Hello,

We sell robot platforms from a catalogue to university labs and small integrators, who build delivery and guide robots on them. We want to add a round mobile robot chassis for indoor use. Buyers fit their own shell and load and send it speed commands over CAN. We expect to sell 100 a year.

It should carry 60 kg, centred, with the load's centre of mass up to 300 mm above the deck, at 1 m/s on the level. Fully loaded, it must climb a 1 in 12 ramp and cross 5 mm door strips. It has to turn on the spot inside a 600 mm circle, stay under 400 mm high and keep 25 mm clear under the body. Two people must be able to lift it empty, so no more than 42 kg. It should run five hours on a charge and map the space ahead as it goes.

People will walk around it. An emergency stop on top must halt it from full speed within 0.6 m, also down the ramp. It must stop when its front touches something, and the front must stand a 300 N push. With a flat battery, one person must be able to wheel it away.

It must use our present dock, made for 25.6 V batteries. The dock has an infrared beacon and a nose standing 40 mm out, with three sprung contacts one above the other, 25 mm apart: plus, a 24 V pilot, and minus. The middle one is 145.5 mm above the floor. A poor approach can put 200 N on one contact.

We aim at a build cost of 6,000 euros, bought parts included, with little spent on tooling. Our works cuts, folds, welds, machines and coats metal. We have suppliers for castings, mouldings, extrusions, rubber, wire parts, 3D printing and electronics.

Regards,
Product manager, mobile platforms

---

**What the ramp and the load ask**

I budget 34 kg for the empty chassis. A tally of the pieces comes nearer 37 kg, so I size the drive for 97 kg loaded. On a 1 in 12 ramp the weight pulls back with 97 × 9.81 × 0.083 = 79 N. Rolling at 2% adds 19 N. On wheels of 165 mm that is 98 × 0.0825 / 2 = 4.0 N m each, and 6.0 N m while gaining 0.5 m/s². At 1 m/s the wheels turn at 116 rpm.

**Keeping both tyres pressed down**

A rigid plate on two driven wheels, with castors in front and behind, lifts its tyres at the first door strip. Sprung wheels follow the floor, but their force doesn't grow with the load. Each tyre pushes with up to 73 N on the ramp, so at friction 0.6 it needs at least 122 N. Two such springs carry 244 N of the empty robot's 363 N and leave only 119 N on the castors to keep it level.

So each drive wheel shares a rocker with a rear castor. The frame stands on the two rocker pivots and one front castor, and all five wheels stay down without springs. The pivot is 95 mm behind the axle. Driving forward, the tyres together take a third of a centred load. I estimate 174 N a tyre when loaded.

The pivot sits low, 65 mm above the floor, because the drive's push takes 65/200 of itself off the tyre. That leaves about 150 N, or 90 N of grip against the 73 N needed.

The pivot's place also decides when the nose lifts, which happens in a stop while reversing. The load holds it down with 590 × 0.095 = 56 N m and the frame with about 29. Against some 34 kg m of mass times height above the pivot, it lifts at 2.5 m/s². With the pivot only 60 mm back it would lift at about 1.6, and the brakes give 2.0.

The carriers are milled from 6061-T6. Each runs on two plain bushes on a 16 mm pin. The tyre pushes up 51 mm outside the carrier and the castor 62 mm inside it, so their twists on the bushes largely cancel. Dowels in each pivot block set the wheel's toe.

**Motors inside the wheels**

Between a wheel's inner face and the battery box there are 87 mm. An in-line gearmotor for this torque, say 120 mm long, doesn't fit there. A gearless hub motor rated at 5 N m, 12 N m peak, covers the 4.0 and 6.0 N m and leaves the middle free.

A spring-applied brake of 8 N m sits inside each stator. Together they hold back 2 × 8 / 0.0825 = 194 N, and the loaded ramp asks 3.3 N m a wheel.

The axle stands still and is clamped on two flats, 36 mm inside the tyre's middle. Take 200 N up and 120 N sideways at the floor: 7.2 + 9.9 = 17 N m. The bored section at the flats has a modulus of about 330 mm³, so it sees 52 MPa, easy for C45. Its 9 mm bore takes the 7 mm motor cable.

**A battery sunk through the floor**

Computer and lidar take 30 W, the released brakes 24 W, small loads about 20 W and rolling about 32 W. A pack of 25.6 V and 27 Ah holds 691 Wh; nine tenths of that at 106 W lasts 5.9 hours.

The pack is 129 mm tall. Standing on the base plate it would end 82 mm higher and make the robot 431 mm tall. So it hangs in a folded steel box through the plate, 33 mm off the floor.

The base plate is 4.76 mm S355, tapped for nearly everything it carries. The decks are 5052 aluminium: the top one weighs about 2.4 kg, where steel would weigh 7.1 kg, and it sits high.

The lidar stands at the front and looks out through a 40 mm gap between the decks, so the buyer's load can't block it. The four spacers and a cable bundle at the rear hide narrow sectors.

**A front that feels, but can't catch**

Stopping from 1 m/s at 2 m/s² takes 250 mm. No bumper inside a 600 mm circle has that stroke, so lidar and ultrasonic rangers must slow the robot first and the bumper senses the touch.

It floats on four posts with 10 mm of travel. The slots have 45° flanks, which turn a push from the side into a stroke. Two springs hold it forward with 20 N in all. Each switch is held closed at rest, so a broken lead also reads as a bump.

A urethane buffer inside each spring, 152 mm from the middle, takes a harder push. With 300 N at the middle, the lip bends with 150 × 0.152 = 23 N m. Its section of 11.3 × 6.35 mm sees about 170 MPa. S355 leaves room for harder knocks.

**Meeting the dock**

Three silvered copper strips sit 25 mm apart, the middle one at 145.5 mm. They lie 19 mm behind the bumper's nose, within reach of the dock's 40 mm. A relay keeps the plus strip dead until the dock's pilot voltage pulls it in, so a flat robot charges too. A 200 N knock on the top strip acts 75 mm above the S355 bracket's foot, where 44 mm of width remains beside the infrared receiver: about 220 MPa, against a yield of 355. At a strip's end one 22 mm leg takes nearly all of it: some 430 MPa, so the foot must be thicker or ribbed.

**Made without tools, almost**

The cost aim and 100 a year rule out a cast base and moulded housings, since each tool would be spread over a few hundred pieces. The frame is laser-cut and folded sheet, with one inner bend radius per gauge. Round parts are turned, the rockers and blocks milled, and the sensor housings, bumper guides and dock parts printed in PA12. The tyre is the exception: it is moulded onto the rim, into three grooves.

Motor kits, brakes, encoders, castors, battery, servo drive, computer, lidar and switches are bought.

**Wiring and stopping**

Power runs from the battery through a 30 A breaker and a contactor to a two-channel drive. The stop has two contacts, and either one alone removes torque and drops the brakes. Motor cables hang free between rocker and base plate so that they follow the swing. Everything on the decks ends in one plug at the rear.

For a dead robot, a star knob on each side screws down on the rocker's tail and lifts the tyre about 10 mm. It then rolls on its three castors, free of the brakes.

**Building and opening it**

The base plate comes first. Battery box, front castor with the dock contacts, bumper, rockers and hub motors follow. Then come switchgear and battery, the shelf with its electronics, and the finished decks, held by four screws driven through holes in the base plate.

**Check against the brief**

The model below lacks the changes asked for here. The foot-height scanner, the deck and rear edges, a stronger dock bracket, faster brakes or more grip, and a brake release that needs no power must be in it before release; the castors wait for an answer and for the test with a run-up.

- Payload of 60 kg, centred, 300 mm up: met by calculation in a straight line; the nose lifts at 2.5 m/s² against 2.0 from the brakes. Sideways isn't shown: the frame's three supports leave 139 × 157 / 252 = 87 mm each side of the middle, so a safe speed in curves must be worked out. A load centred more than about 140 mm behind the middle tips it. In a stop while reversing, only (85 − 2.0 × 34) / 590 = 0.029 m of that is left. So four M6 threads in the top deck, in a 200 mm square about its middle, centre the buyer's load carrier, and the controller holds reversing to 0.1 m/s. At that speed the loaded robot carries 97 × 0.1² / 2 = 0.49 J. With the load 60 mm behind the middle, 85 − 590 × 0.06 = 50 N m still hold the nose down, so on the level a stop lifts it by 0.01 rad at most, or about 3 mm.
- Speed: met, 1.0 m/s at the motors' 116 rpm.
- Ramp: torque met, 4.0 of 5 N m; grip to be tested, as it rests on friction of 0.6.
- Door strips of 5 mm: missed from a standstill, where about 3.5 mm is the estimated limit when loaded. With a run-up, to be tested. This is the price of putting only a third of the load on the tyres. Question to the product manager: is a run-up enough? If not, or if the test fails, the castors need wheels of more than 65 × 5 / 3.5 = 93 mm, as the 3.5 is an estimate. That means a higher base plate, more room to swivel and another seat for the dock contacts, which can't rise with the front castor's channel.
- Turning circle: met, 515 mm; the added edges must stay inside the 600. Height: met, 349 mm. Clearance: met, 33 mm under the battery box; only the wheels and the castors' forks reach lower.
- Mass: 34 kg budgeted, 37 kg by tally, of 42 allowed; the scanner and edges must fit in the 5 left; to be weighed.
- Five hours: 5.9 calculated, to be tested.
- Mapping ahead: met by the lidar, which reaches 25 m with nothing ahead of it in the gap.
- Stop within 0.6 m: down the ramp (194 − 79) / 97 = 1.2 m/s², or 0.42 m plus the brakes' delay. But a high load shifts weight to the front castor and leaves about 140 N a tyre. At friction 0.6 they slide at 168 N: 0.92 m/s², or 0.55 m. That leaves 0.05 s for the delay, so faster brakes or more grip must be worked out, then tested.
- Front contact: missed, except for what the bumper meets; an overhang at deck height isn't felt. The 300 N push: met by calculation. Against a flat wall, even if the brakes bit at once, they and the bumper would stop the loaded robot only from about 0.17 m/s before the lower deck touches. Lidar and rangers look over a foot or a pallet, so a safety-rated scanner at foot height must halt the drive by itself, from far enough off. Its field must shrink at a creep, or the robot could never dock; its place and its share of the 6,000 euros have to be worked out. Nothing feels contact at the rear. A pressure-sensitive edge at the bumper's height, clear of the swivelling castors, must halt the robot there, since the decks pass over a foot or a pallet. Another round both decks must do so at an overhang, without hiding the lidar's gap or the rangers or holding the strips off the dock. How far these edges give, how they are held and how they are wired have to be worked out.
- Wheeling away when flat: met empty by the jacks; the push to be tested. Loaded, the castors leave 77 × 157 / 357 = 34 mm each side of the middle, so it can lean onto a locked tyre: a brake release that needs no power must be worked out.
- Shell: met; four slots in the top deck locate it, eight tapped holes at the front of the base plate hold its skirt.
- CAN and dock: met, but for the bracket: 200 N at the top strip's end gives some 430 MPa against 355.
- Cost: not costed; a priced parts list is needed before release. Sheet metal, printing and the near absence of tools serve it; the safety-rated scanner may take a large part of it.
- Changing the battery means taking off the decks and lifting the shelf. I accept that for the low height.

design.py (build123d, millimetres) builds the pieces and their assembly, and ends with product, the parts list, where each made piece names the folder of its shop programs. Its other words: bodies: what moves as one, the first standing still; joins: how the copies of a body hold; joints: a tree, each at 0 in the pose drawn; stops: copies that meet at the end of a range; followers: pushed along until they touch; rolls: how it runs on the floor; springs: their two ends; cables: drawn only; order: each copy with the way it comes from, and how far; show: about six seconds of the product at work; along: threaded on before the wire is fixed; bends: pressed aside as the other moves; carries: the load of its use; yearly: how many are made in a year; spec: the ratings, loads, sizes and flows of such a product; drives: what moves each axis; tools: tool points with their payload. Part 1 of 4:

FILE: design.py
"""Round differential-drive chassis: two hub motors on rockers, three castors, a floating bumper, docking strips and a lidar between two decks."""

import math

from build123d import *


# The front, with the charging strips, lies toward -y; the robot's left is +x.

# Sheet gauges. Every bend's inner radius is one thickness.
SHEET, HEAVY, PLATE, THICK = 2.28, 3.04, 4.76, 6.35
CLEAR = {3: 3.4, 4: 4.5, 5: 5.5, 6: 6.6}  # clearance holes
PITCH = {3: 0.5, 4: 0.7, 5: 0.8, 6: 1.0}
CLINCH = {3: (4.2, 6.3, 1.5), 4: (5.4, 7.9, 2)}  # clinch nuts: hole, diameter and height
SUNK = 2.24  # ISO 10642 head, in diameters
LEAD_IN, TAP_ROOM, GLUE = 0.4, 4, 0.02  # chamfer of seats; drilled depth under an M6 thread; a bonded seat's gap

# Decks
TOP_D, TOP_Z = 500, 290
LOWER_D, DECK_GAP = 505, 40
SHELL_SLOT_W, SHELL_SLOT_R = 13, 231  # four diagonal slots that locate a shell
CABLE_SLOT_W, CABLE_SLOT_R = 10, 198  # one under each sensor
LOAD_PITCH = 200  # four M6 threads in a square about the middle centre the load's carrier
FRONT_CUT_W, FRONT_CUT_R = 46, 218
REAR_NOTCH_W, REAR_NOTCH_Y = 103, 217
LIDAR_CUT_W = 90
FRONT_POST, REAR_POST, POST_H, POST_AF = (133, -95), (116, 134), 50, 12.7
POST_STUD, POST_NECK_D, POST_NECK, POST_TIP, POST_THREAD = 13, 4.6, 2, 0.7, 14
STUD_SEAT_D, STUD_SEAT = 8, 2  # room for a weld stud's flange
DECK_HOLE, DECK_HOLE_D, DECK_BORE = (68, 198), 35, 28  # its grommet passes the harness's plugs
SPACER_THREADS = [(0, POST_THREAD), (DECK_GAP - STUD_SEAT - POST_THREAD, DECK_GAP - STUD_SEAT)]
TOP_UNDER = TOP_Z - PLATE
LOWER_Z = TOP_UNDER - DECK_GAP
SHELF_Z = LOWER_Z - HEAVY - POST_H

# Base plate
BASE_D, BASE_Z = 494, 121
ARCH_Y, ARCH_X, ARCH_CORNER_X = 90, 158, 165  # wheel cut-outs
WINDOW_X, WINDOW_FRONT, WINDOW_REAR = 94, -29, -8  # a window ahead of each axle
LEDGE_X, LEDGE_REAR = 150, 62  # the plate over each rocker
MOUTH_X, MOUTH_Y = 93, -128  # front cut-out
WELL_X, WELL_REAR = 77.5, 118  # opening for the battery box
WAIST_X, WAIST_Y = 74.5, 60  # it narrows beside the windows
SKIRT_HOLES = {4: [(196, -143), (142.5, -195.5)], 3: [(198, -113), (160, -162)]}  # tapped for a shell's skirt, by thread; a screw may stand 2 below the plate
LEAD_HOLE, LEAD_HOLE_D, LEAD_BORE = (131, -42), 14, 10  # its grommet passes a bumper switch's plug
MOTOR_GROMMET, MOTOR_HOLE_D = (95, 134), 20  # passes the motor's plug
KEY_HOLE_D = 11  # under each deck post, for its screw and a key
BASE_UNDER = BASE_Z - PLATE

# Shelf
SHELF_X, SHELF_Y = 145.5, 149
SHELF_GUSSET, GUSSET_KNEE = (32, 30), (19, 10)
FOOT_X, FOOT_L, FOOT_HOLE_X, FOOT_STUD_Y, FOOT_HOLE_D = 159.5, 24, 153.5, -140, 5
REAR_FOOT_Y, FOOT_SCREW_Y = 66, (76, 140)  # the rear feet reach the rockers' pivots
TONGUE_W, TONGUE_Y = 80, -205  # carries the lidar seat
PANEL_W, PANEL_TOP, PANEL_Z = 150, 240, 225  # rear panel
MAIN_X, RELEASE_X, CAN_X = -60, -30, 45  # the deck's socket is in its middle
SHELF_GROMMETS, SHELF_HOLE_D = [(88, 72), (-88, 72), (52, -95)], 25
SHELF_UNDER = SHELF_Z - SHEET
PANEL_Y = SHELF_Y + 3 * SHEET

# Castors, and the front one's channel
CASTOR_Y, CASTOR_H, CASTOR_D, CASTOR_W, TRAIL = 177, 90.5, 65, 50, 20
CROWN = 0.6  # of the tread, so that it swivels on its middle
FORK_W, FORK_T, FORK_TOP, FORK_EYE, FORK_NOSE = 75, 2.5, 75.5, 15, 36
CASTOR_PLATE, CASTOR_BOLTS = (92, 62, 3), (75, 45)
CHANNEL_X, CHANNEL_FLANGE, CHANNEL_OUT, CHANNEL_IN, CHANNEL_GUSSET = 96, 113, 226, 130, 15
CHANNEL_SCREW_X, CHANNEL_SCREW_PITCH = 105.5, 62
CHANNEL_FLOOR = CASTOR_H + HEAVY

# Battery and its box
BATTERY, BATTERY_Z = (136, 222, 129), 39
PLUS_POST, MINUS_POST, POST_BOOT = (-45, -90), (15, 92), (14, 8)
PAD, PAD_Y, PAD_Z = (120, 40, 3), 70, 85
BOX_X, BOX_Y = 74, 114
BOX_FLANGE_X, BOX_FLANGE_Y, BOX_SCREW_X, BOX_SCREW_Y = 92, (66, 110), 86, (74, 102)
END_STEPS = [(74, 95), (75.5, 111), (77, 126)]  # half width, and the height that it runs to
CHARGE_PLUG, CHARGE_PLUG_X, CHARGE_PLUG_Y, CHARGE_PLUG_Z = (28, 6, 14), 10, -65, 150  # one in front and one on the left
DATA_PLUG, DATA_PLUG_Y = (12, 4, 10), 66  # of the pack's management board, on the left
STRAP_W, STRAP_Z = 44, 170
BOX_FLOOR = BATTERY_Z - PAD[2]

# Suspension. Each drive wheel shares a rocker with a rear castor, so the tyres take a third of a centred load and nothing gives in roll.
# The frame stands on the front castor and the two pivots. These lie far back, so that it doesn't rear, and low, so that the drive's push lifts little off the tyre.
PIVOT_Y, PIVOT_Z, SWING = 95, 65, 5  # degrees each way
REAR_CASTOR = (77, 180)
CARRIER_X, CARRIER_W, CARRIER_TOP, CARRIER_NOSE = 139, 30, 103, 23
KEEL, KEEL_FROM, KEEL_TO = 15, 65, 122  # round the pivot
TAIL_Y, TAIL_SLOPE, TAIL_UNDER = (125, 182), 20, 79  # the castor's fork swivels under the tail
SCREW_X, THREAD = 8.5, 14  # M6 rows in carrier and pivot block
CAP_T, CAP_GAP, CAP_SCREW_Y = 7.94, 0.5, 15.5
ROCKER_FRONT, ROCKER_SCREW_Y = 128, (136, 156)  # the plate that carries the castor
BUSH_D, BUSH_L, BUSH_FLANGE, BUSH_T = 18, 12, 24, 1  # flanged plain bush 16 x 18 x 12
PIN_D, PIN_PLAY, PIN_SEAT, PIN_AF, PIN_HEAD, END_FLOAT = 16, 0.03, 24, 22.225, 4, 0.2
BLOCK_W, BLOCK_L, BLOCK_NECK, BLOCK_SCREW_Y, BLOCK_THREAD = 30, 50, 92, 17, 17
DOWEL_D, DOWEL_L, DOWEL_Y, DOWEL_SEAT = 5, 16, 19, 11  # two in each pivot block set the wheel's toe
DOWEL_DRILL, DOWEL_TIGHT, DOWEL_SLIP = 4.8, 4.98, 5.02  # reamed in the block and in the base plate
DOWEL_SLOT_L = 6  # the rear dowel stands in a slot as wide as the front one's hole
BUFFER_D, BUFFER_HOLE_D, BUMP_SEAT, BUMP_Y, DROOP_X, DROOP_Y = 16, 15.5, 6, 4, 108, 180  # urethane rod, tight in its hole
JACK_Y, JACK_L, JACK_TIP, JACK_NUT = 172, 35, 105.5, (24, 5)  # screwed down on the rocker's tail, it lifts the tyre, so that a dead robot rolls on its castors
KNOB_D, KNOB_H, KNOB_HUB, KNOB_ANCHOR, KNOB_LOBES = 32, 21, (12, 10), (7, 13), 7  # DIN 6336 star knob
BLOCK_X = CARRIER_X - CARRIER_W / 2 - BUSH_T - END_FLOAT / 2
PIN_L = PIN_SEAT + CARRIER_W + 2 * BUSH_T + END_FLOAT
BUMP_TOP, DROOP_TOP = (PIVOT_Z + (BASE_UNDER - PIVOT_Z - (abs(y - PIVOT_Y) + BUFFER_D / 2) * math.sin(math.radians(SWING))) / math.cos(math.radians(SWING)) for y in (BUMP_Y, DROOP_Y))
BUMP_L, DROOP_L = BUMP_TOP - CARRIER_TOP + BUMP_SEAT, DROOP_TOP - CASTOR_H
JACK_TRAVEL = JACK_TIP + JACK_L - BASE_Z - JACK_NUT[1]

# Hub motor. Its own z runs outward along the axle, from the tyre's middle.
TRACK, WHEEL_D, TYRE_W, TYRE_EDGE = 380, 165, 42, 3
RIM_D, RIM_BORE, RIM_W, RIM_THREAD, RIM_DRILLED = 150, 128, 38, 8, 10
RIM_GROOVES, RIM_GROOVE_W, RIM_GROOVE_D = (-12, 0, 12), 3, 146  # the tyre is vulcanised onto the rim and into these
RIM_RECESS_D = 145.6  # the covers lie between lips that carry the tyre's edges
ROTOR_W, RIM_STEP_D = 28, 125  # the rotor's ring stops on a shoulder, clear of both covers
COVER_D, COVER_T, COVER_PCD, COVER_SCREWS = 145, 4, 136, 6
SPIGOT, SPIGOT_BORE = 2, 119
OUTER_DOME_D, OUTER_FACE, OUTER_DOME_R = 114, 33, 8
INNER_DOME_D, INNER_DOME_FACE, INNER_DOME_R = 126, -24.5, 1
INNER_HUB_D, INNER_FACE, INNER_HUB_R = 52, -29, 3
OUTER_BOSS_D, OUTER_BOSS_END, OUTER_BOSS_AF, OUTER_ROOM_D, OUTER_ROOM = 46, 14, 42, 100, 28
INNER_BOSS_D, INNER_LAND_D, INNER_ROOM_D, INNER_ROOM = 43, 48, 86, -21
COVER_FLOOR = 20
AXLE_D, BEARING_D, BEARING_W = 17, 35, 10  # bearing 6003
INNER_BEARING, OUTER_BEARING = -22, 19
WAVE_D, WAVE_T, WAVE_H, SHIM_T = 24, 0.4, 0.9, 1  # a wave washer on a shim ring takes up the stack
SEAL_D, SEAL_W = 30, 7
CLAMP_D, SEAL_CONE = 16, 3  # the seal passes the flats freely and opens on a cone
AXLE_FROM, AXLE_TO, AXLE_AF, AXLE_BORE, AXLE_BORE_TO = -66, 28.5, 14, 9, -4
COLLAR_D, HUB_BORE, LEAD_D, LEAD_Z = 22, 20, 6.5, -8
KEY_W, KEY_L, KEY_DEPTH, KEY_RISE, KEY_Z = 6, 14, 3.5, 2.8, 4  # DIN 6885
CLIP_GROOVE_D, CLIP_GROOVE_W, CLIP_T = 19, 1.3, 1.2  # DIN 471 circlip
WEB_Z, WEB_T, HUB_D, DRUM_D, DRUM_BORE, DRUM_LIP_D, DRUM_LIP = -4, 5, 32, 84, 78, 88, 2
STATOR_D, STACK, WINDING, SLOTS, MAGNETS, AIR_GAP = 114, 24, 5, 27, 30, 0.6
COIL_R, COIL, SLOT_W = 51, 9, 5
BRAKE_D, BRAKE_L, BRAKE_PCD, BRAKE_ANGLES = 76, 23, 68, (30, 150, 270)
RING_D, RING_W, READER_R, READER_PITCH, READER_Z = 51, 5, 31.5, 14, -16  # encoder
WEB_LEAD, WEB_LEAD_D = (-26, 0), 7  # the brake's lead passes here
AXLE_Z = WHEEL_D / 2
FLAT_TO = CARRIER_X + CARRIER_W / 2 - TRACK / 2
CARRIER_UNDER = AXLE_Z - AXLE_AF / 2 + CAP_GAP
CRADLE_W, CRADLE_Z, CRADLE_R = CLAMP_D + 0.1, AXLE_Z + AXLE_AF / 2, 4
SHOULDER = OUTER_BEARING - WAVE_H - SHIM_T
INNER_BOSS_END = INNER_BEARING + BEARING_W

# Bumper. Its nosing leads the lower deck by 5; a switch lets go within 1.
LIP_R, LIP_Z, LIP_END_Y, NOSING = 251, 77, -98, 6.5
BAND_R, BAND_FROM, BAND_TO = 244.5, 36.5, 65  # angles from the front
BUMPER_TRAVEL, BUMPER_SWAY, BUMPER_PLAY = 10, 2.5, 3  # backward, sideways and under the base plate
SLIDERS, SLIDER_D, SLIDER_BODY_D, WASHER_D = [(186, -110), (152, -157)], 10, 17.462, 23  # four posts
SLIDER_TOP_D, SLIDER_TOP = 14, 8  # leaves room for the tip of a skirt's screw
GLIDE_T, GLIDE_BORE = 1.5, 10.3  # its springs tip the bumper onto acetal washers at the front posts and up against them at the rear; the other way each post leaves as much play
HANGER_X, SOCKET_HOLE_D = 139.5, 13  # a socket reaches the shelf's nut through the hanger
TAB_X, TAB_W, TAB_Y, TAB_TOP = 152, 18, -98, 107  # takes the spring and carries the striker
STRIKER_X, STRIKER_Z, STRIKER_L, STRIKER_TIP, STRIKER_OUT = 3, 101, 20, 1.55, 12  # at rest it holds the switch closed, so a broken lead reads as a bump
GUIDE_W, GUIDE_UNDER, GUIDE_LOW, GUIDE_LEG, GUIDE_SCREW_Y = 20, 111, 77.5, (-84, -62), (-89, -56)
BUMPER_ENTRY = 7.5  # it is lifted in so far ahead of its place, between the free springs and the released levers, and pushed back
RETURN_D, RETURN_WIRE, RETURN_COILS, RETURN_L, RETURN_FREE, RETURN_Z = 15, 1.3, 6, 28, 34, 88  # 10 N each as fitted, 26 when home
CUSHION_D, CUSHION_SEAT, CUSHION_GIVE = 10, 3, 8  # urethane inside each spring takes the stroke from just after the switch has tripped
SWITCH_T, SWITCH_PITCH, SWITCH_TAG_X, SWITCH_TAG_Y = 6.4, 9.5, 8, -9.3
LEVER_HINGE, LEVER_L, LEVER_T, LEVER_LIFT, LEVER_SWING = (-8.6, 7.6, SWITCH_T / 2), 16, 0.3, 3.5, 9
LIP_UNDER = LIP_Z - THICK
BAND_INNER_R, BAND_H = BAND_R - PLATE, BASE_UNDER - BUMPER_PLAY - LIP_Z
SLIDER_FOOT = LIP_UNDER - GLIDE_T
STRIKER_Y = TAB_Y - PLATE - STRIKER_OUT
SWITCH_Y = STRIKER_Y - LEVER_HINGE[1] - LEVER_T / 2 - (STRIKER_X + STRIKER_TIP - LEVER_HINGE[0]) * math.tan(math.radians(LEVER_LIFT))
CUSHION_L = RETURN_L + CUSHION_SEAT + CUSHION_GIVE - BUMPER_TRAVEL

# Docking contacts
DOCK_W, DOCK_LOW, DOCK_TOP, DOCK_Y, DOCK_T = 104, 94.5, 188, -232, 4
DOCK_PAD_W, DOCK_PAD_TOP, DOCK_PAD, DOCK_RAMP = 86, 186, 6, (106, 113)  # the recesses beside the strips run out on a ramp
DOCK_BOSS_D, DOCK_HEAD_D, DOCK_HEAD = 8.6, 6.2, 4  # the screws' heads are sunk in bosses as high as the pad
STRIP_L, STRIP_W, STRIP_Z, STRIP_PITCH, STRIP_PROUD = 78, 18, 145.5, 25, 0.5
STRIP_STUD_X = 22
DOCK_SCREW_X, DOCK_SCREW_Z, DOCK_SCREW_PITCH = 47.5, STRIP_Z, 51
EYE_X, EYE_Z = (0.8, 13.5, 27), (98, 101.5, 103)  # the docking receiver's windows
BRACKET_LIP_Y, BRACKET_BACK_Y = -211, -165
LUG_X, LUG_Z, LUG_HOLE = (-72, 45), (103, 133), (-56.5, 116)
HOOD_W, HOOD_Z, HOOD_DEPTH, HOOD_WALL, HOOD_EAR = 80, (106, 181), 17, 2, 3
NUT_H, LUG_T = 3.2, 0.8  # each lead's lug lies between two M4 nuts
RECEIVER, RECEIVER_Y, RECEIVER_SCREW_X = (56, 13, 8), -220.5, 20
RELAY_X, RELAY_Z, RELAY_SCREW_X = -8, 116, 15
BRACKET_Y = DOCK_Y + DOCK_T
STRIP_BACK = DOCK_Y - DOCK_PAD - STRIP_PROUD + HEAVY
STRIP_LEVELS = [STRIP_Z + k * STRIP_PITCH for k in (1, 0, -1)]

# Lidar
LIDAR_Y, LIDAR_Z, LIDAR_W, LIDAR_BASE_H, LIDAR_D, LIDAR_H = -181, 199, 80, 29, 77, 81
LIDAR_FOOT, LIDAR_SCREWS = 7, (67, 66)
LIDAR_CASE_SCREWS, LIDAR_CASE_SCREW_D = [(26.5, 32), (37, 22.5)], 3.5
SEAT_FRONT, SEAT_BACK, SEAT_STEP, SEAT_EAR_W, SEAT_EAR_L = -219, -141, -208, 102, 14
SEAT_RECESS, SEAT_RIB, SEAT_BOSS_R, SEAT_NICHE, SEAT_BOSS_TOP, SEAT_LOW = 2, 3, 4.5, 4, 194, 182
SEAT_SCREWS, SEAT_THREAD = (36, 36), 8

# Sensors and stop on the top deck
SENSOR_R, SENSOR_ANGLES = 234, (0, 90, -90)
SENSOR_W, SENSOR_H, SENSOR_DEPTH, BEZEL_W, BEZEL_H, BEZEL_T = 42, 43, 37, 62, 44, 3
SENSOR_ROOM_W, SENSOR_ROOM_Z, SENSOR_ROOM_DEPTH, SENSOR_WALL = 36, (2, 40.5), 22, 3
SENSOR_SLIT_Y = 1.5  # a slit in the roof, behind the bezel's top bar
SENSOR_SCREW = (13, 30)
RANGER_SCREW, RANGER_Y = (9, 34), 20.4
RANGER_PLUG_Y, RANGER_PLUG_Z = 28, 18
STOP_Y, PEDESTAL_D, PEDESTAL_H, PEDESTAL_WALL = 167, 51, 38, 3
PEDESTAL_FLANGE_D, PEDESTAL_FLANGE_T, PEDESTAL_NOTCH, PEDESTAL_SCREW_X = 66, 4, (11, 13), 29.5
PEDESTAL_SLOT_W, PEDESTAL_SLOT_FLOOR = 8, 2.5
STOP_HOLE = 22.3  # IEC 60947-5-1 panel hole
STOP_HEAD_D, STOP_COLLAR_D, STOP_COLLAR_H, STOP_RISE, STOP_TRAVEL, STOP_RIBS = 40, 30, 10, 21, 4, 40
STOP_DEPTH, STOP_PLUG, STOP_LEAD_D, STOP_LEAD_BORE = 28, (11.5, 6.5, 9), 20, 15  # its contact block, its plug, and the deck's hole and grommet that pass it
STOP_Z = TOP_Z + PEDESTAL_H

# Electrics
SOCKET, SOCKET_AT, SOCKET_WALL, SOCKET_PINS, SOCKET_KEY = (21, 48, 44), (103, -105), 1.5, (5, 20), 4  # for charging by hand
SOCKET_SCREW_Y, SOCKET_THREAD = (6, 18), 6
DIODE, DIODE_AT, DIODE_SCREWS, DIODE_POSTS, DIODE_BOOT = (20, 24, 14), (108, -53), [(0, -17), (0, 17)], [(0, -6), (0, 6)], (7, 6)  # keeps the socket's pins dead
BREAKER_AT, BREAKER_SCREWS, BREAKER_STUDS = (-102, -82), [(-17, -12), (-17, 12)], [(0, -8), (0, 10)]
CONTACTOR_AT, CONTACTOR_SCREWS, CONTACTOR_STUDS = (-118, 18), [(-15, 12), (15, -12)], [(-8, -3), (8, 3)]
RESISTOR, RESISTOR_AT, RESISTOR_SCREWS = (14, 28, 15), (-132, 62), [(0, -19), (0, 19)]
FUSE, FUSE_AT, FUSE_SCREWS, FUSE_TAG = (20, 16, 26), (-105, 204), [(-15, 0), (15, 0)], (5, -14, 12)
SWITCHGEAR_H, BOOT = 45, 10
DRIVE, DRIVE_Y, DRIVE_SCREWS = (150, 90, 31), 180, (138, 70)
COMPUTER, COMPUTER_AT, COMPUTER_SCREWS = (148, 130, 42), (-50, -75), (162, 114)
CONVERTER, CONVERTER_AT, CONVERTER_SCREW_PITCH = (52, 60, 24), (96, -45), 72
IMU, IMU_Y, IMU_SCREW_PITCH = (26, 24, 10), 12, 34
BOARD, BOARD_Y, BOARD_SCREWS, STANDOFF_D, STANDOFF_L = (130, 90, 1.6), 77, (120, 80), 4.2, 8
BOARD_Z = SHELF_UNDER + STANDOFF_L
SERIES = {  # pitch, rows, length beyond the end pins, width, height of the header, and height when mated
    "JST XH": (2.5, 1, 4.9, 5.75, 7, 9.8), "JST VH": (3.96, 1, 3.9, 8.5, 10.9, 16.5), "Micro-Fit": (3, 2, 6.65, 7.4, 9.9, 17.3),
}
HEADERS = {  # a plug fits only headers of its own pin-out
    "Board plug": ("JST XH", 4), "Bumper plug": ("JST XH", 2), "Serial plug": ("JST XH", 3), "Inertial plug": ("JST XH", 5), "Dock plug": ("JST XH", 6), "Supply plug": ("JST VH", 2),
    "Converter plug": ("Micro-Fit", 2), "Panel plug": ("Micro-Fit", 4), "Contactor plug": ("Micro-Fit", 6), "Drive plug": ("Micro-Fit", 8), "Harness plug": ("Micro-Fit", 12),
}
PLUG_ROW, PLUG_COLUMN = 37, 57
PLUGS = {  # on the board: header, x, y and turn
    "panel": ("Panel plug", -45, PLUG_ROW, 0), "deck": ("Harness plug", 0, PLUG_ROW, 0), "user CAN": ("Board plug", CAN_X, PLUG_ROW, 0),
    "computer": ("Serial plug", -40, -PLUG_ROW, 0), "inertial": ("Inertial plug", -6, -PLUG_ROW, 0), "dock": ("Dock plug", 36, -PLUG_ROW, 0),
    "supply": ("Supply plug", -PLUG_COLUMN, 22, 90), "contactor": ("Contactor plug", -PLUG_COLUMN, 0, 90), "right bumper": ("Bumper plug", -PLUG_COLUMN, -20, 90),
    "drive": ("Drive plug", PLUG_COLUMN, 22, 90), "battery": ("Board plug", PLUG_COLUMN, 3, 90), "left bumper": ("Bumper plug", PLUG_COLUMN, -11, 90), "converter": ("Converter plug", PLUG_COLUMN, -25, 90),
}
DECK_PLUG_L, DECK_LEAD = 45, 2.2  # the deck's four leads lie so far off their bundle's middle
LOOP_Y, LOOP_Z = 238, 196  # they hang in a loop, so that their plug can be drawn
RANGER_BENDS = [[(66, 150)], [(84, 70), (95, 195)], [(-60, 80), (46, 150)]]  # round the stop's lead and the spacers

# Cables: diameters, and the heights at which they run
MOTOR_D, POWER_D, CHARGE_D, SIGNAL_D, WIRE_D, BEND = 7, 5, 3.4, 3, 2.4, 3.2  # BEND is in diameters
POWER_Z, BOARD_RUN_Z, DECK_RUN_Z = 172, 229, 282

UP = (Align.CENTER, Align.CENTER, Align.MIN)
DOWN = (Align.CENTER, Align.CENTER, Align.MAX)
CUT = Mode.SUBTRACT


# ---------------------------------------------------------------- features

def both(x, y):
    return [(x, y), (-x, y)]


def four(x, y, about=(0, 0)):
    return [(about[0] + i * x, about[1] + j * y) for j in (-1, 1) for i in (1, -1)]


def corners(pitch, about=(0, 0)):
    return four(pitch[0] / 2, pitch[1] / 2, about)


def moved(points, by):
    return [(x + by[0], y + by[1]) for x, y in points]


def polar(r, angle):
    return r * math.cos(math.radians(angle)), r * math.sin(math.radians(angle))


def ahead(r, angle):
    """A point r from the centre, so many degrees from the front toward the left."""
    return polar(r, angle - 90)


def block(x, y, z, mode=Mode.ADD):
    """A box between two x, two y and two z."""
    with Locations((sum(x) / 2, sum(y) / 2, sum(z) / 2)):
        Box(abs(x[1] - x[0]), abs(y[1] - y[0]), abs(z[1] - z[0]), mode=mode)


def rounds(d, z, at=((0, 0),), mode=Mode.ADD):
    """Upright cylinders between two heights."""
    with Locations(*[(x, y, min(z)) for x, y in at]):
        Cylinder(d / 2, abs(z[1] - z[0]), align=UP, mode=mode)


def rounds_y(d, y, at, mode=Mode.ADD):
    """Cylinders along y, at places (x, z)."""
    with Locations(*[(x, sum(y) / 2, z) for x, z in at]):
        Cylinder(d / 2, abs(y[1] - y[0]), rotation=(90, 0, 0), mode=mode)


def rounds_x(d, x, at, mode=Mode.ADD):
    """Cylinders along x, at places (y, z)."""
    with Locations(*[(sum(x) / 2, y, z) for y, z in at]):
        Cylinder(d / 2, abs(x[1] - x[0]), rotation=(0, 90, 0), mode=mode)


def near(vertices, points, within=0.5):
    return [v for v in vertices if any(math.dist((v.X, v.Y), p) < within for p in points)]


def outline(points, plane=Plane.XY):
    """A sketch through corners (u, v) or (u, v, radius)."""
    with BuildSketch(plane) as sketch:
        with BuildLine():
            Polyline(*[p[:2] for p in points], close=True)
        make_face()
        for p in points:
            if len(p) > 2:
                fillet(near(sketch.vertices(), [p[:2]], 0.01), p[2])
    return sketch.sketch


def folded(path, t, plane):
    """The section of a folded sheet, from its middle line of square corners."""
    ways = [(Vector(b) - Vector(a)).normalized() for a, b in zip(path, path[1:])]
    sides = {1: [], -1: []}
    for p, before, after in zip(path, [ways[0], *ways], [*ways, ways[-1]]):
        turn = round(before.cross(after).Z)
        shift = (before + after if turn else before) * t / 2
        for side, points in sides.items():
            points.append((p[0] - side * shift.Y, p[1] + side * shift.X, *([t if side == turn else 2 * t] if turn else [])))
    return outline(sides[1] + sides[-1][::-1], plane)


def turned(points):
    """A section through the z axis, from corners (r, z) or (r, z, radius)."""
    return outline(points, Plane.XZ)


# ---------------------------------------------------------------- decks and posts

POSTS = both(*FRONT_POST) + both(*REAR_POST)
SENSORS = [Rot(0, 0, a) * Pos(0, -SENSOR_R, TOP_Z) for a in SENSOR_ANGLES]
SENSOR_SCREWS = [(s * Pos(x, y)).position for s in SENSORS for x, y in both(*SENSOR_SCREW)]
PEDESTAL_SCREWS = both(PEDESTAL_SCREW_X, STOP_Y)


def make_top_deck():
    with BuildPart() as deck:
        with BuildSketch() as plan:
            Circle(TOP_D / 2)
            with PolarLocations(TOP_D / 2, 4, 45):
                SlotOverall(TOP_D - 2 * SHELL_SLOT_R, SHELL_SLOT_W, mode=CUT)
            with PolarLocations(TOP_D / 2, 3, 180, 270):
                SlotOverall(TOP_D - 2 * CABLE_SLOT_R, CABLE_SLOT_W, mode=CUT)
            with Locations((0, -TOP_D / 2)):
                Rectangle(FRONT_CUT_W, TOP_D - 2 * FRONT_CUT_R, mode=CUT)
            with Locations((0, TOP_D / 2)):
                Rectangle(REAR_NOTCH_W, TOP_D - 2 * REAR_NOTCH_Y, mode=CUT)
            fillet(near(plan.vertices(), both(FRONT_CUT_W / 2, -TOP_D / 2) + both(REAR_NOTCH_W / 2, TOP_D / 2), 6), 3)
            with Locations((0, STOP_Y)):
                Circle(STOP_LEAD_D / 2, mode=CUT)
        extrude(amount=PLATE)
        rounds(CLEAR[3], (0, PLATE), [(p.X, p.Y) for p in SENSOR_SCREWS], CUT)
        rounds(3, (0, PLATE), PEDESTAL_SCREWS, CUT)
        rounds(6, (0, PLATE), corners((LOAD_PITCH, LOAD_PITCH)), CUT)  # M6
    return deck.part


def make_lower_deck():
    with BuildPart() as deck:
        with BuildSketch() as plan:
            Circle(LOWER_D / 2)
            with Locations((0, LIDAR_Y - LIDAR_CUT_W / 2)):
                SlotCenterToCenter(LIDAR_CUT_W, LIDAR_CUT_W, rotation=90, mode=CUT)
            fillet(near(plan.vertices(), both(LIDAR_CUT_W / 2, -LOWER_D / 2), 6), 4)
        extrude(amount=HEAVY)
        rounds(CLEAR[6], (0, HEAVY), POSTS, CUT)
        rounds(DECK_HOLE_D, (0, HEAVY), [DECK_HOLE], CUT)
    return deck.part


def make_deck_spacer():
    with BuildPart() as spacer:
        with BuildSketch():
            RegularPolygon(POST_AF / 2, 6, major_radius=False)
        extrude(amount=DECK_GAP)
        rounds(5, (0, DECK_GAP), mode=CUT)
        for z in SPACER_THREADS:
            rounds(6, z, mode=CUT)  # M6
        rounds(STUD_SEAT_D, (DECK_GAP - STUD_SEAT, DECK_GAP), mode=CUT)
    return spacer.part


def make_deck_post():
    with BuildPart() as post:
        with BuildSketch():
            RegularPolygon(POST_AF / 2, 6, major_radius=False)
        extrude(amount=POST_H)
        rounds(POST_NECK_D, (POST_H, POST_H + POST_NECK))
        rounds(6, (POST_H + POST_NECK, POST_H + POST_STUD))  # M6
        chamfer(post.edges().group_by(Axis.Z)[-1], POST_TIP)
        rounds(6, (0, POST_THREAD), mode=CUT)
        rounds(5, (0, POST_THREAD + TAP_ROOM), mode=CUT)
    return post.part


# ---------------------------------------------------------------- frame

BOX_SCREWS = [p for y in BOX_SCREW_Y for p in four(BOX_SCREW_X, y)]
CHANNEL_SCREWS = four(CHANNEL_SCREW_X, CHANNEL_SCREW_PITCH / 2, (0, -CASTOR_Y))
CASTOR_SCREWS = corners(CASTOR_BOLTS, (0, -CASTOR_Y))
RECEIVER_SCREWS = both(RECEIVER_SCREW_X, RECEIVER_Y)
SLIDER_SCREWS = [(s * x, y) for s in (1, -1) for x, y in SLIDERS]
SOCKET_SCREWS = moved([(0, y) for y in SOCKET_SCREW_Y], SOCKET_AT)
SKIRT_SCREWS = {d: [p for hole in holes for p in both(*hole)] for d, holes in SKIRT_HOLES.items()}
GUIDE_SCREWS = [(s * TAB_X, y) for s in (1, -1) for y in GUIDE_SCREW_Y]
PIVOT_SCREWS = [p for s in (1, -1) for p in four(SCREW_X, BLOCK_SCREW_Y, (s * (BLOCK_X - BLOCK_W / 2), PIVOT_Y))]
DOWEL_HOLES, DOWEL_SLOTS = (both(BLOCK_X - BLOCK_W / 2, PIVOT_Y + s * DOWEL_Y) for s in (-1, 1))
JACKS = both(CARRIER_X, JACK_Y)
STRAP_SCREWS, FOOT_STUDS = both(BOX_SCREW_X, 0), both(FOOT_HOLE_X, FOOT_STUD_Y)
FOOT_SCREWS = [p for y in FOOT_SCREW_Y for p in both(FOOT_HOLE_X, y)]
UNIT_SCREWS = (moved(BREAKER_SCREWS, BREAKER_AT) + moved(CONTACTOR_SCREWS, CONTACTOR_AT) + corners(DRIVE_SCREWS, (0, DRIVE_Y)) + moved(RESISTOR_SCREWS, RESISTOR_AT) + moved(FUSE_SCREWS, FUSE_AT)
               + moved(DIODE_SCREWS, DIODE_AT))
BASE_TAPS = {6: SLIDER_SCREWS + JACKS, 5: CHANNEL_SCREWS + BOX_SCREWS + STRAP_SCREWS + FOOT_SCREWS, 4: GUIDE_SCREWS + UNIT_SCREWS + SKIRT_SCREWS[4], 3: SKIRT_SCREWS[3]}
CONVERTER_SCREWS = moved([(0, -CONVERTER_SCREW_PITCH / 2), (0, CONVERTER_SCREW_PITCH / 2)], CONVERTER_AT)
SHELF_NUTS = {4: corners(COMPUTER_SCREWS, COMPUTER_AT) + CONVERTER_SCREWS, 3: both(IMU_SCREW_PITCH / 2, IMU_Y)}


def make_base_plate():
    arch = [(BASE_D, -ARCH_Y), (ARCH_CORNER_X, -ARCH_Y, 3), (ARCH_X, WINDOW_FRONT, 2), (WINDOW_X, WINDOW_FRONT, 7), (WINDOW_X, WINDOW_REAR, 7), (LEDGE_X, WINDOW_REAR, 3),
            (LEDGE_X, LEDGE_REAR, 4), (ARCH_X + 2, LEDGE_REAR, 2), (ARCH_CORNER_X, ARCH_Y, 3), (BASE_D, ARCH_Y)]
    well = [(MOUTH_X, -BASE_D), (MOUTH_X, MOUTH_Y, 8), (WELL_X, MOUTH_Y, 2), (WELL_X, -WAIST_Y - 6, 4), (WAIST_X, -WAIST_Y, 4), (WAIST_X, WAIST_Y, 4), (WELL_X, WAIST_Y + 6, 4),
            (WELL_X, WELL_REAR, 0.5)]
    rim = lambda u: math.sqrt((BASE_D / 2) ** 2 - u**2)
    with BuildPart() as plate:
        with BuildSketch() as plan:
            Circle(BASE_D / 2)
            add(outline(arch), mode=CUT)
            add(outline([(-x, *rest) for x, *rest in arch]), mode=CUT)
            add(outline(well + [(-x, *rest) for x, *rest in well[::-1]]), mode=CUT)
            fillet(near(plan.vertices(), four(rim(ARCH_Y), ARCH_Y)), 8)
            fillet(near(plan.vertices(), both(MOUTH_X, -rim(MOUTH_X))), 10)
        extrude(amount=PLATE)
        through = (0, PLATE)
        for d, at in BASE_TAPS.items():
            rounds(d, through, at, CUT)
        rounds(CLEAR[6], through, PIVOT_SCREWS, CUT)
        with Locations(*[Pos(x, y) * Rot(180, 0, 0) for x, y in DOWEL_HOLES]):
            CounterSinkHole(DOWEL_SLIP / 2, DOWEL_D / 2 + LEAD_IN, PLATE, 90)
        with BuildSketch():
            with Locations(*DOWEL_SLOTS):
                SlotOverall(DOWEL_SLOT_L, DOWEL_SLIP, rotation=90)
        extrude(amount=PLATE, mode=CUT)
        chamfer(plate.edges(Select.LAST).group_by(Axis.Z)[0], LEAD_IN)
        rounds(CLEAR[5], through, FOOT_STUDS, CUT)
        rounds(CLEAR[4], through, SOCKET_SCREWS, CUT)
        rounds(KEY_HOLE_D, through, POSTS, CUT)
        rounds(LEAD_HOLE_D, through, both(*LEAD_HOLE), CUT)
        rounds(MOTOR_HOLE_D, through, both(*MOTOR_GROMMET), CUT)
    return plate.part


def make_shelf():
    leg, top, foot = SHELF_X - SHEET / 2, SHELF_Z - SHEET / 2, BASE_Z + SHEET / 2
    deck, panel = (SHELF_UNDER, SHELF_Z), PANEL_Y - SHEET / 2
    with BuildPart() as shelf:
        extrude(folded([(-FOOT_X, foot), (-leg, foot), (-leg, top), (leg, top), (leg, foot), (FOOT_X, foot)], SHEET, Plane.XZ), SHELF_Y, both=True)
        block((-FOOT_X, FOOT_X), (FOOT_L - SHELF_Y, REAR_FOOT_Y), (BASE_Z, BASE_Z + 3 * SHEET), CUT)  # leaves four feet
        extrude(outline([(-TONGUE_W / 2, -SHELF_Y), (-TONGUE_W / 2, TONGUE_Y, 5), (TONGUE_W / 2, TONGUE_Y, 5), (TONGUE_W / 2, -SHELF_Y)], Plane.XY.offset(SHELF_UNDER)), SHEET, dir=(0, 0, 1))
        extrude(folded([(0, top), (panel, top), (panel, PANEL_TOP)], SHEET, Plane.YZ), PANEL_W / 2, both=True)
        fillet(shelf.edges().filter_by(Axis.Y).group_by(Axis.Z)[-1], 5)
        fillet([e for e in shelf.edges().filter_by(Axis.Z) if abs(abs(e.center().X) - FOOT_X) < 0.01], 3)
        rounds(FOOT_HOLE_D, (BASE_Z, BASE_Z + SHEET), FOOT_STUDS, CUT)  # flush clinch studs
        rounds(CLEAR[5], (BASE_Z, BASE_Z + SHEET), FOOT_SCREWS, CUT)
        for d, at in SHELF_NUTS.items():
            rounds(CLINCH[d][0], deck, at, CUT)
        rounds(CLEAR[6], deck, POSTS, CUT)
        rounds(CLEAR[4], deck, corners(SEAT_SCREWS, (0, LIDAR_Y)), CUT)
        rounds(STANDOFF_D, deck, corners(BOARD_SCREWS, (0, BOARD_Y)), CUT)  # clinch standoffs
        rounds(SHELF_HOLE_D, deck, SHELF_GROMMETS, CUT)
        rounds_y(20, (SHELF_Y, PANEL_Y), [(MAIN_X, PANEL_Z), (RELEASE_X, PANEL_Z)], CUT)  # rocker switches
        rounds_y(20.2, (SHELF_Y, PANEL_Y), [(0, PANEL_Z)], CUT)  # GX20 socket
        rounds_y(16.2, (SHELF_Y, PANEL_Y), [(CAN_X, PANEL_Z)], CUT)  # GX16 socket
    return shelf.part


def make_shelf_gusset():
    (w, h), knee = SHELF_GUSSET, GUSSET_KNEE
    with BuildPart() as gusset:
        extrude(outline([(0, 0, SHEET), (w, 0), (w, knee[1]), knee, (1, h), (0, h)]), SHEET, dir=(0, 0, 1))
    return gusset.part


def make_channel_gusset():
    with BuildPart() as gusset:
        extrude(outline([(0, 0, HEAVY), (CHANNEL_GUSSET, 0), (CHANNEL_GUSSET, 1), (1, CHANNEL_GUSSET), (0, CHANNEL_GUSSET)]), HEAVY, dir=(0, 0, 1))
    return gusset.part


def make_castor_channel():
    wall, flange, floor = CHANNEL_X - HEAVY / 2, BASE_UNDER - HEAVY / 2, CASTOR_H + HEAVY / 2
    path = [(-CHANNEL_FLANGE, flange), (-wall, flange), (-wall, floor), (wall, floor), (wall, flange), (CHANNEL_FLANGE, flange)]
    with BuildPart() as channel:
        extrude(folded(path, HEAVY, Plane.XZ.offset(CHANNEL_IN)), CHANNEL_OUT - CHANNEL_IN, dir=(0, -1, 0))
        for s in (1, -1):  # the flanges' corners follow the base plate's rim
            corner = [(s * (CHANNEL_X + HEAVY + 1), -CHANNEL_OUT), (s * CHANNEL_FLANGE, -CHANNEL_OUT), (s * CHANNEL_FLANGE, 6 - CHANNEL_OUT)]
            extrude(outline(corner, Plane.XY.offset(BASE_UNDER)), HEAVY, dir=(0, 0, -1), mode=CUT)
        rounds(CLEAR[5], (BASE_UNDER - HEAVY, BASE_UNDER), CHANNEL_SCREWS, CUT)
        rounds(CLEAR[6], (CASTOR_H, CHANNEL_FLOOR), CASTOR_SCREWS, CUT)
        rounds(3, (CASTOR_H, CHANNEL_FLOOR), RECEIVER_SCREWS, CUT)
    return channel.part


def make_battery_box():
    wall, flange, floor, relief = BOX_X - HEAVY / 2, BASE_Z + HEAVY / 2, BOX_FLOOR - HEAVY / 2, BASE_Z - 2 * HEAVY
    with BuildPart() as box:
        extrude(folded([(-wall, relief), (-wall, floor), (wall, floor), (wall, relief)], HEAVY, Plane.XZ), BOX_Y, both=True)
        for x, y in four(1, sum(BOX_FLANGE_Y) / 2):
            extrude(folded([(x * wall, relief), (x * wall, flange), (x * BOX_FLANGE_X, flange)], HEAVY, Plane.XZ.offset(y)), (BOX_FLANGE_Y[1] - BOX_FLANGE_Y[0]) / 2, both=True)
        rounds(CLEAR[5], (BASE_Z, BASE_Z + HEAVY), BOX_SCREWS, CUT)
    return box.part


def make_box_end():
    half, low = [], BOX_FLOOR - HEAVY
    for x, top in END_STEPS:
        half += [(x, low), (x, top)]
        low = top
    half[0] = (*half[0], 2 * HEAVY)
    with BuildPart() as end:
        extrude(outline(half + [(-x, *rest) for x, *rest in half[::-1]]), HEAVY, dir=(0, 0, 1))
    return end.part


def make_battery_strap():
    leg, foot, top = BOX_X - SHEET / 2, BASE_Z + SHEET / 2, STRAP_Z + SHEET / 2
    with BuildPart() as strap:
        extrude(folded([(-BOX_FLANGE_X, foot), (-leg, foot), (-leg, top), (leg, top), (leg, foot), (BOX_FLANGE_X, foot)], SHEET, Plane.XZ), STRAP_W / 2, both=True)
        fillet([e for e in strap.edges().filter_by(Axis.Z) if abs(abs(e.center().X) - BOX_FLANGE_X) < 0.01], 4)
        rounds(CLEAR[5], (BASE_Z, BASE_Z + SHEET), STRAP_SCREWS, CUT)
    return strap.part


def make_foam_pad():
    with BuildPart() as pad:
        with BuildSketch():
            RectangleRounded(*PAD[:2], 3)
        extrude(amount=PAD[2])
    return pad.part


# ---------------------------------------------------------------- suspension

CAP_SCREWS = four(SCREW_X, CAP_SCREW_Y)
TAIL_SCREWS = [p for y in ROCKER_SCREW_Y for p in both(SCREW_X, y)]
BLOCK_SCREWS = four(SCREW_X, BLOCK_SCREW_Y, (-BLOCK_W / 2, 0))
BLOCK_DOWELS = [(-BLOCK_W / 2, s * DOWEL_Y) for s in (1, -1)]
REAR_CASTOR_SCREWS = corners(CASTOR_BOLTS, REAR_CASTOR)


def carrier_side():
    """Corners (y, z), without the axle's cradle."""
    under, keel, (step, end) = CARRIER_UNDER, PIVOT_Z - KEEL, TAIL_Y
    return [(-CARRIER_NOSE, under, 1), (KEEL_FROM, under, 10), (PIVOT_Y - KEEL, keel, 12), (PIVOT_Y + KEEL, keel, 12), (KEEL_TO, TAIL_UNDER, 10), (end, TAIL_UNDER, 3), (end, CASTOR_H, 1),
            (step, CASTOR_H, 10), (step - TAIL_SLOPE, CARRIER_TOP, 10), (-CARRIER_NOSE, CARRIER_TOP, 4)]


def cradle_side(mouth):
    w = CRADLE_W / 2
    return [(-w, mouth), (-w, CRADLE_Z, CRADLE_R), (w, CRADLE_Z, CRADLE_R), (w, mouth)]


def make_wheel_carrier():
    w = CARRIER_W / 2
    with BuildPart() as carrier:
        extrude(outline(carrier_side(), Plane.YZ), w, both=True)
        extrude(outline(cradle_side(CARRIER_UNDER), Plane.YZ), w, both=True, mode=CUT)
        with Locations(*[Pos(s * w, PIVOT_Y, PIVOT_Z) * Rot(0, s * 90, 0) for s in (1, -1)]):
            CounterSinkHole(BUSH_D / 2, BUSH_D / 2 + LEAD_IN, CARRIER_W, 90)  # H7
        rounds(6, (CARRIER_UNDER, CARRIER_UNDER + THREAD), CAP_SCREWS, CUT)
        rounds(5, (CARRIER_UNDER, CARRIER_UNDER + THREAD + TAP_ROOM), CAP_SCREWS, CUT)
        rounds(6, (TAIL_UNDER, CASTOR_H), TAIL_SCREWS, CUT)
        rounds(BUFFER_HOLE_D, (CARRIER_TOP - BUMP_SEAT, CARRIER_TOP), [(0, BUMP_Y)], CUT)
    return carrier.part


def make_clamp_cap():
    with BuildPart() as cap:
        with BuildSketch():
            RectangleRounded(CARRIER_W, 2 * CARRIER_NOSE, 3)
        extrude(amount=CAP_T)
        rounds(CLEAR[6], (0, CAP_T), CAP_SCREWS, CUT)
    return cap.part


def make_rocker_plate():
    """Drawn for the left; turned over, it serves the right."""
    (inner, outer), (front, rear) = ((c - size / 2, c + size / 2) for c, size in zip(REAR_CASTOR, CASTOR_PLATE))
    left, right = CARRIER_X - CARRIER_W / 2, CARRIER_X + CARRIER_W / 2
    with BuildPart() as plate:
        extrude(outline([(inner, front, 6), (left, front, 6), (left, ROCKER_FRONT, 4), (right, ROCKER_FRONT, 4), (right, TAIL_Y[1], 8), (outer, rear, 8), (inner, rear, 6)]), THICK, dir=(0, 0, 1))
        rounds(CLEAR[6], (0, THICK), REAR_CASTOR_SCREWS + moved(TAIL_SCREWS, (CARRIER_X, 0)), CUT)
        rounds(BUFFER_HOLE_D, (0, THICK), [(DROOP_X, DROOP_Y)], CUT)
    return plate.part


def block_side():
    half = [(BLOCK_L / 2, BASE_UNDER, 1), (BLOCK_L / 2, BLOCK_NECK, 10), (KEEL, PIVOT_Z - KEEL, 12)]
    return half + [(-y, z, r) for y, z, r in half[::-1]]


def make_pivot_block():
    with BuildPart() as hanger:
        extrude(outline(block_side(), Plane.YZ), BLOCK_W, dir=(-1, 0, 0))
        with Locations(Pos(0, 0, PIVOT_Z) * Rot(0, 90, 0)):
            CounterSinkHole(PIN_D / 2, PIN_D / 2 + LEAD_IN, PIN_SEAT, 90)  # H7; the pin stops on its floor, which sets the end float
        with Locations(Pos(-BLOCK_W, 0, PIVOT_Z) * Rot(0, -90, 0)):
            CounterSinkHole(CLEAR[6] / 2, 6 * SUNK / 2, BLOCK_W - PIN_SEAT, 90)
        rounds(6, (BASE_UNDER - BLOCK_THREAD, BASE_UNDER), BLOCK_SCREWS, CUT)
        rounds(5, (BASE_UNDER - BLOCK_THREAD - TAP_ROOM, BASE_UNDER), BLOCK_SCREWS, CUT)
        with Locations(*[(x, y, BASE_UNDER) for x, y in BLOCK_DOWELS]):
            CounterSinkHole(DOWEL_TIGHT / 2, DOWEL_D / 2 + LEAD_IN, DOWEL_SEAT, 90)
            Hole(DOWEL_DRILL / 2, DOWEL_SEAT + 0.5)
            with Locations(Pos(0, 0, -DOWEL_SEAT - 0.5) * Rot(180, 0, 0)):
                Cone(DOWEL_DRILL / 2, 0, 0.3 * DOWEL_DRILL, align=UP, mode=CUT)  # the drill's point
    return hanger.part


def make_pivot_dowel():
    with BuildPart() as dowel:
        rounds(DOWEL_D, (0, DOWEL_L))
        chamfer(dowel.edges().filter_by(GeomType.CIRCLE), 0.5)
    return dowel.part


def make_pivot_pin():
    with BuildPart() as pin:
        with BuildSketch(Plane.XY.offset(PIN_L)):
            RegularPolygon(PIN_AF / 2, 6, major_radius=False)
        extrude(amount=PIN_HEAD)
        rounds(PIN_D - PIN_PLAY, (0, PIN_L))  # f7
        chamfer(pin.edges().group_by(Axis.Z)[0], 2 * LEAD_IN)
        rounds(6, (0, THREAD), mode=CUT)
        rounds(5, (0, THREAD + TAP_ROOM), mode=CUT)
    return pin.part


def make_pivot_bush():
    with BuildPart() as bush:
        rounds(BUSH_D, (BUSH_T - BUSH_L, 0))
        chamfer(bush.edges().group_by(Axis.Z)[0], LEAD_IN)
        rounds(BUSH_FLANGE, (0, BUSH_T))
        rounds(PIN_D + 0.02, (BUSH_T - BUSH_L, BUSH_T), mode=CUT)  # as pressed in
    return bush.part


def tube(d, bore, length):
    with BuildPart() as piece:
        rounds(d, (0, length))
        rounds(bore, (0, length), mode=CUT)
    return piece.part


def rod(d, length):
    with BuildPart() as piece:
        rounds(d, (0, length))
    return piece.part


def make_bump_stop():
    return rod(BUFFER_D, BUMP_L)


def make_droop_stop():
    return rod(BUFFER_D, DROOP_L)

def make_jack_knob():
    with BuildPart() as knob:
        with BuildSketch(Plane.XY.offset(KNOB_HUB[1])) as star:
            Circle(KNOB_D / 2)
            with PolarLocations(0.56 * KNOB_D, KNOB_LOBES):
                Circle(0.15 * KNOB_D, mode=CUT)
            fillet(star.vertices(), 2)
        extrude(amount=KNOB_H - KNOB_HUB[1])
        fillet(knob.faces().sort_by(Axis.Z)[-1].edges(), 1)
        rounds(KNOB_HUB[0], (0, KNOB_HUB[1]))
        rounds(KNOB_ANCHOR[0], (0, KNOB_ANCHOR[1]), mode=CUT)
    return knob.part


def make_jack_screw():
    with BuildPart() as stud:
        rounds(KNOB_ANCHOR[0], (0, KNOB_ANCHOR[1]))
        rounds(6, (-JACK_L, 0))  # M6
        chamfer(stud.edges().group_by(Axis.Z)[0], POST_TIP)
    return stud.part


def make_jack_nut():
    with BuildPart() as nut:
        with BuildSketch():
            Circle(JACK_NUT[0] / 2)
            with PolarLocations(JACK_NUT[0] / 2, 36):
                Rectangle(0.8, 0.8, mode=CUT)  # its knurl
            Circle(3, mode=CUT)  # M6
        extrude(amount=JACK_NUT[1])
    return nut.part


# ---------------------------------------------------------------- hub motor

COVER_HOLES = [polar(COVER_PCD / 2, k * 360 / COVER_SCREWS) for k in range(COVER_SCREWS)]
BRAKE_HOLES = [polar(BRAKE_PCD / 2, a) for a in BRAKE_ANGLES]
READER_HOLES = both(READER_PITCH / 2, READER_R)
WEB_TOP = WEB_Z + WEB_T
SEAT_D, PRESS_D = AXLE_D - 0.01, HUB_BORE + 0.04  # g6, ground: the standing inner rings slip on; 0.04 press
HOUSING_D = BEARING_D - 0.015  # M7: the turning outer rings are tight
SPIGOT_D = {1: RIM_BORE - 0.05, -1: RIM_STEP_D - 0.05}  # they slip in


def axle_section(seat=SEAT_D / 2):
    c, clamp, press = 0.5, CLAMP_D / 2, PRESS_D / 2
    return [(clamp - 1, AXLE_FROM), (clamp, AXLE_FROM + 1), (clamp, FLAT_TO), (seat, FLAT_TO + SEAL_CONE), (seat, INNER_BOSS_END), (COLLAR_D / 2, INNER_BOSS_END), (COLLAR_D / 2, WEB_Z), (press, WEB_Z),
            (press, SHOULDER - c), (press - c, SHOULDER), (seat, SHOULDER), (seat, AXLE_TO - c), (seat - c, AXLE_TO)]


def make_axle():
    with BuildPart() as axle:
        revolve(turned([(0, AXLE_FROM), *axle_section(), (0, AXLE_TO)]), Axis.Z)
        rounds(AXLE_BORE, (AXLE_FROM, AXLE_BORE_TO), mode=CUT)
        for s in (1, -1):
            block((s * AXLE_AF / 2, s * AXLE_D), (-AXLE_D, AXLE_D), (AXLE_FROM, FLAT_TO), CUT)
        with BuildSketch(Plane.YZ.offset(HUB_BORE / 2 - KEY_DEPTH)):
            with Locations((0, KEY_Z)):
                SlotOverall(KEY_L, KEY_W, rotation=90)
        extrude(amount=KEY_W, mode=CUT)
        rounds_x(LEAD_D, (-COLLAR_D, 0), [(0, LEAD_Z)], CUT)
        with BuildSketch(Plane.XY.offset(STACK / 2)):
            Circle(COLLAR_D / 2)
            Circle(CLIP_GROOVE_D / 2, mode=CUT)
        extrude(amount=CLIP_GROOVE_W, mode=CUT)
    return axle.part


def make_stator_carrier():
    end, lip, bore, c = STACK / 2, -STACK / 2 - DRUM_LIP, HUB_BORE / 2, LEAD_IN
    with BuildPart() as carrier:
        revolve(turned([(bore, WEB_Z + c), (bore + c, WEB_Z), (DRUM_BORE / 2, WEB_Z), (DRUM_BORE / 2, lip), (DRUM_LIP_D / 2, lip), (DRUM_LIP_D / 2, -end), (DRUM_D / 2, -end),
                        (DRUM_D / 2, end - c), (DRUM_D / 2 - c, end), (DRUM_BORE / 2, end), (DRUM_BORE / 2, WEB_TOP), (HUB_D / 2, WEB_TOP), (HUB_D / 2, end), (bore, end)]), Axis.Z)
        block((0, bore + KEY_RISE), (-KEY_W / 2, KEY_W / 2), (WEB_Z, end), CUT)
        rounds(3, (WEB_Z, WEB_TOP), BRAKE_HOLES + READER_HOLES, CUT)
        rounds(WEB_LEAD_D, (WEB_Z, WEB_TOP), [WEB_LEAD], CUT)
    return carrier.part


def tyre_seat():
    """Corners (r, z) of the face between rim and tyre."""
    out, floor, w = RIM_D / 2, RIM_GROOVE_D / 2, RIM_GROOVE_W / 2
    return [(out, -TYRE_W / 2), *[p for z in RIM_GROOVES for p in ((out, z - w), (floor, z - w), (floor, z + w), (out, z + w))], (out, TYRE_W / 2)]


def rim_mouth(s):
    """On the side s, from the lip to the bore that takes the cover's spigot."""
    recess, bore, face, c = RIM_RECESS_D / 2, {1: RIM_BORE, -1: RIM_STEP_D}[s] / 2, RIM_W / 2, LEAD_IN
    return [(r, s * z) for r, z in ((recess + c, TYRE_W / 2), (recess, TYRE_W / 2 - c), (recess, face), (bore + c, face), (bore, face - c))]


def make_rim():
    with BuildPart() as rim:
        revolve(turned([*tyre_seat(), *rim_mouth(1), (RIM_BORE / 2, -ROTOR_W / 2), (RIM_STEP_D / 2, -ROTOR_W / 2), *rim_mouth(-1)[::-1]]), Axis.Z)
        for s in (1, -1):
            rounds(3, (s * RIM_W / 2, s * (RIM_W / 2 - RIM_THREAD)), COVER_HOLES, CUT)
            rounds(2.5, (s * RIM_W / 2, s * (RIM_W / 2 - RIM_DRILLED)), COVER_HOLES, CUT)
    return rim.part


def cover_edge(s):
    """Flange and spigot of a cover on the side s, from the dome inward."""
    face, tip, spigot, c = RIM_W / 2, RIM_W / 2 - SPIGOT, SPIGOT_D[s] / 2, LEAD_IN
    return [(r, s * z) for r, z in ((COVER_D / 2 - c, face + COVER_T), (COVER_D / 2, face + COVER_T - c), (COVER_D / 2, face), (spigot, face), (spigot, tip + c), (spigot - c, tip),
                                    (SPIGOT_BORE / 2, tip), (SPIGOT_BORE / 2, COVER_FLOOR))]


def cover_holes(s):
    with Locations(*[Pos(x, y, s * (RIM_W / 2 + COVER_T)) * Rot(90 - 90 * s, 0, 0) for x, y in COVER_HOLES]):
        CounterSinkHole(CLEAR[3] / 2, 3 * SUNK / 2, COVER_T, 90)


def dome(d, face, r):
    """A cover's outside, from its crown to its flange."""
    return [(d / 2, face, r), (d / 2, math.copysign(RIM_W / 2 + COVER_T, face))]


def inner_dome():
    """The inner cover is nearly flat, with a hub round the seal."""
    return [(INNER_HUB_D / 2, INNER_FACE, INNER_HUB_R), (INNER_HUB_D / 2, INNER_DOME_FACE), *dome(INNER_DOME_D, INNER_DOME_FACE, INNER_DOME_R)]


def outer_bore():
    seat, r, c = OUTER_BEARING + BEARING_W, HOUSING_D / 2, LEAD_IN
    return [(r + c, OUTER_BOSS_END), (r, OUTER_BOSS_END + c), (r, seat), (SEAL_D / 2, seat), (SEAL_D / 2, seat + 1)]


def inner_bore():
    r, c = HOUSING_D / 2, LEAD_IN
    return [(r + c, INNER_BOSS_END), (r, INNER_BOSS_END - c), (r, INNER_BEARING), (SEAL_D / 2, INNER_BEARING)]


def ring_seat():
    r, c = INNER_BOSS_D / 2, LEAD_IN
    return [(r - c, INNER_BOSS_END), (r, INNER_BOSS_END - c), (r, INNER_BOSS_END - RING_W)]


def make_outer_cover():
    boss, room, c = OUTER_BOSS_D / 2, OUTER_ROOM_D / 2, LEAD_IN
    with BuildPart() as cover:
        revolve(turned([(0, OUTER_FACE), *dome(OUTER_DOME_D, OUTER_FACE, OUTER_DOME_R), *cover_edge(1), (room, COVER_FLOOR), (room, OUTER_ROOM), (boss, OUTER_ROOM),
                        (boss, OUTER_BOSS_END + c), (boss - c, OUTER_BOSS_END), *outer_bore(), (0, outer_bore()[-1][1])]), Axis.Z)
        for s in (1, -1):  # two flats turn the brake's disc
            block((s * OUTER_BOSS_AF / 2, s * boss), (-boss, boss), (OUTER_BOSS_END, WEB_TOP + BRAKE_L), CUT)
        cover_holes(1)
    return cover.part


def make_inner_cover():
    land, room, c = INNER_LAND_D / 2, INNER_ROOM_D / 2, LEAD_IN
    with BuildPart() as cover:
        revolve(turned([(SEAL_D / 2, INNER_FACE + c), (SEAL_D / 2 + c, INNER_FACE), *inner_dome(), *cover_edge(-1), (room, -COVER_FLOOR), (room, INNER_ROOM),
                        (land, INNER_ROOM), (land, INNER_BOSS_END - RING_W), *ring_seat()[::-1], *inner_bore()]), Axis.Z)
        cover_holes(-1)
    return cover.part


def make_tyre():
    with BuildPart() as tyre:
        revolve(turned([(WHEEL_D / 2, -TYRE_W / 2, TYRE_EDGE), (WHEEL_D / 2, TYRE_W / 2, TYRE_EDGE), *tyre_seat()[::-1]]), Axis.Z)
    return tyre.part


def make_stator():
    with BuildPart() as stator:
        with BuildSketch():
            Circle(STATOR_D / 2)
            Circle(DRUM_D / 2 + GLUE, mode=CUT)
            with PolarLocations(COIL_R, SLOTS):
                Rectangle(COIL, SLOT_W, mode=CUT)
        extrude(amount=STACK / 2, both=True)
    return stator.part


def make_windings():
    with BuildPart() as windings:
        with PolarLocations(COIL_R, SLOTS):
            Box(COIL, SLOT_W, STACK)
        for z in (STACK / 2, -STACK / 2 - WINDING):
            with Locations((0, 0, z)):
                with PolarLocations(COIL_R, SLOTS, 180 / SLOTS):
                    Box(COIL, COIL + 0.5, WINDING, align=UP)  # the end of each tooth's coil
    return windings.part
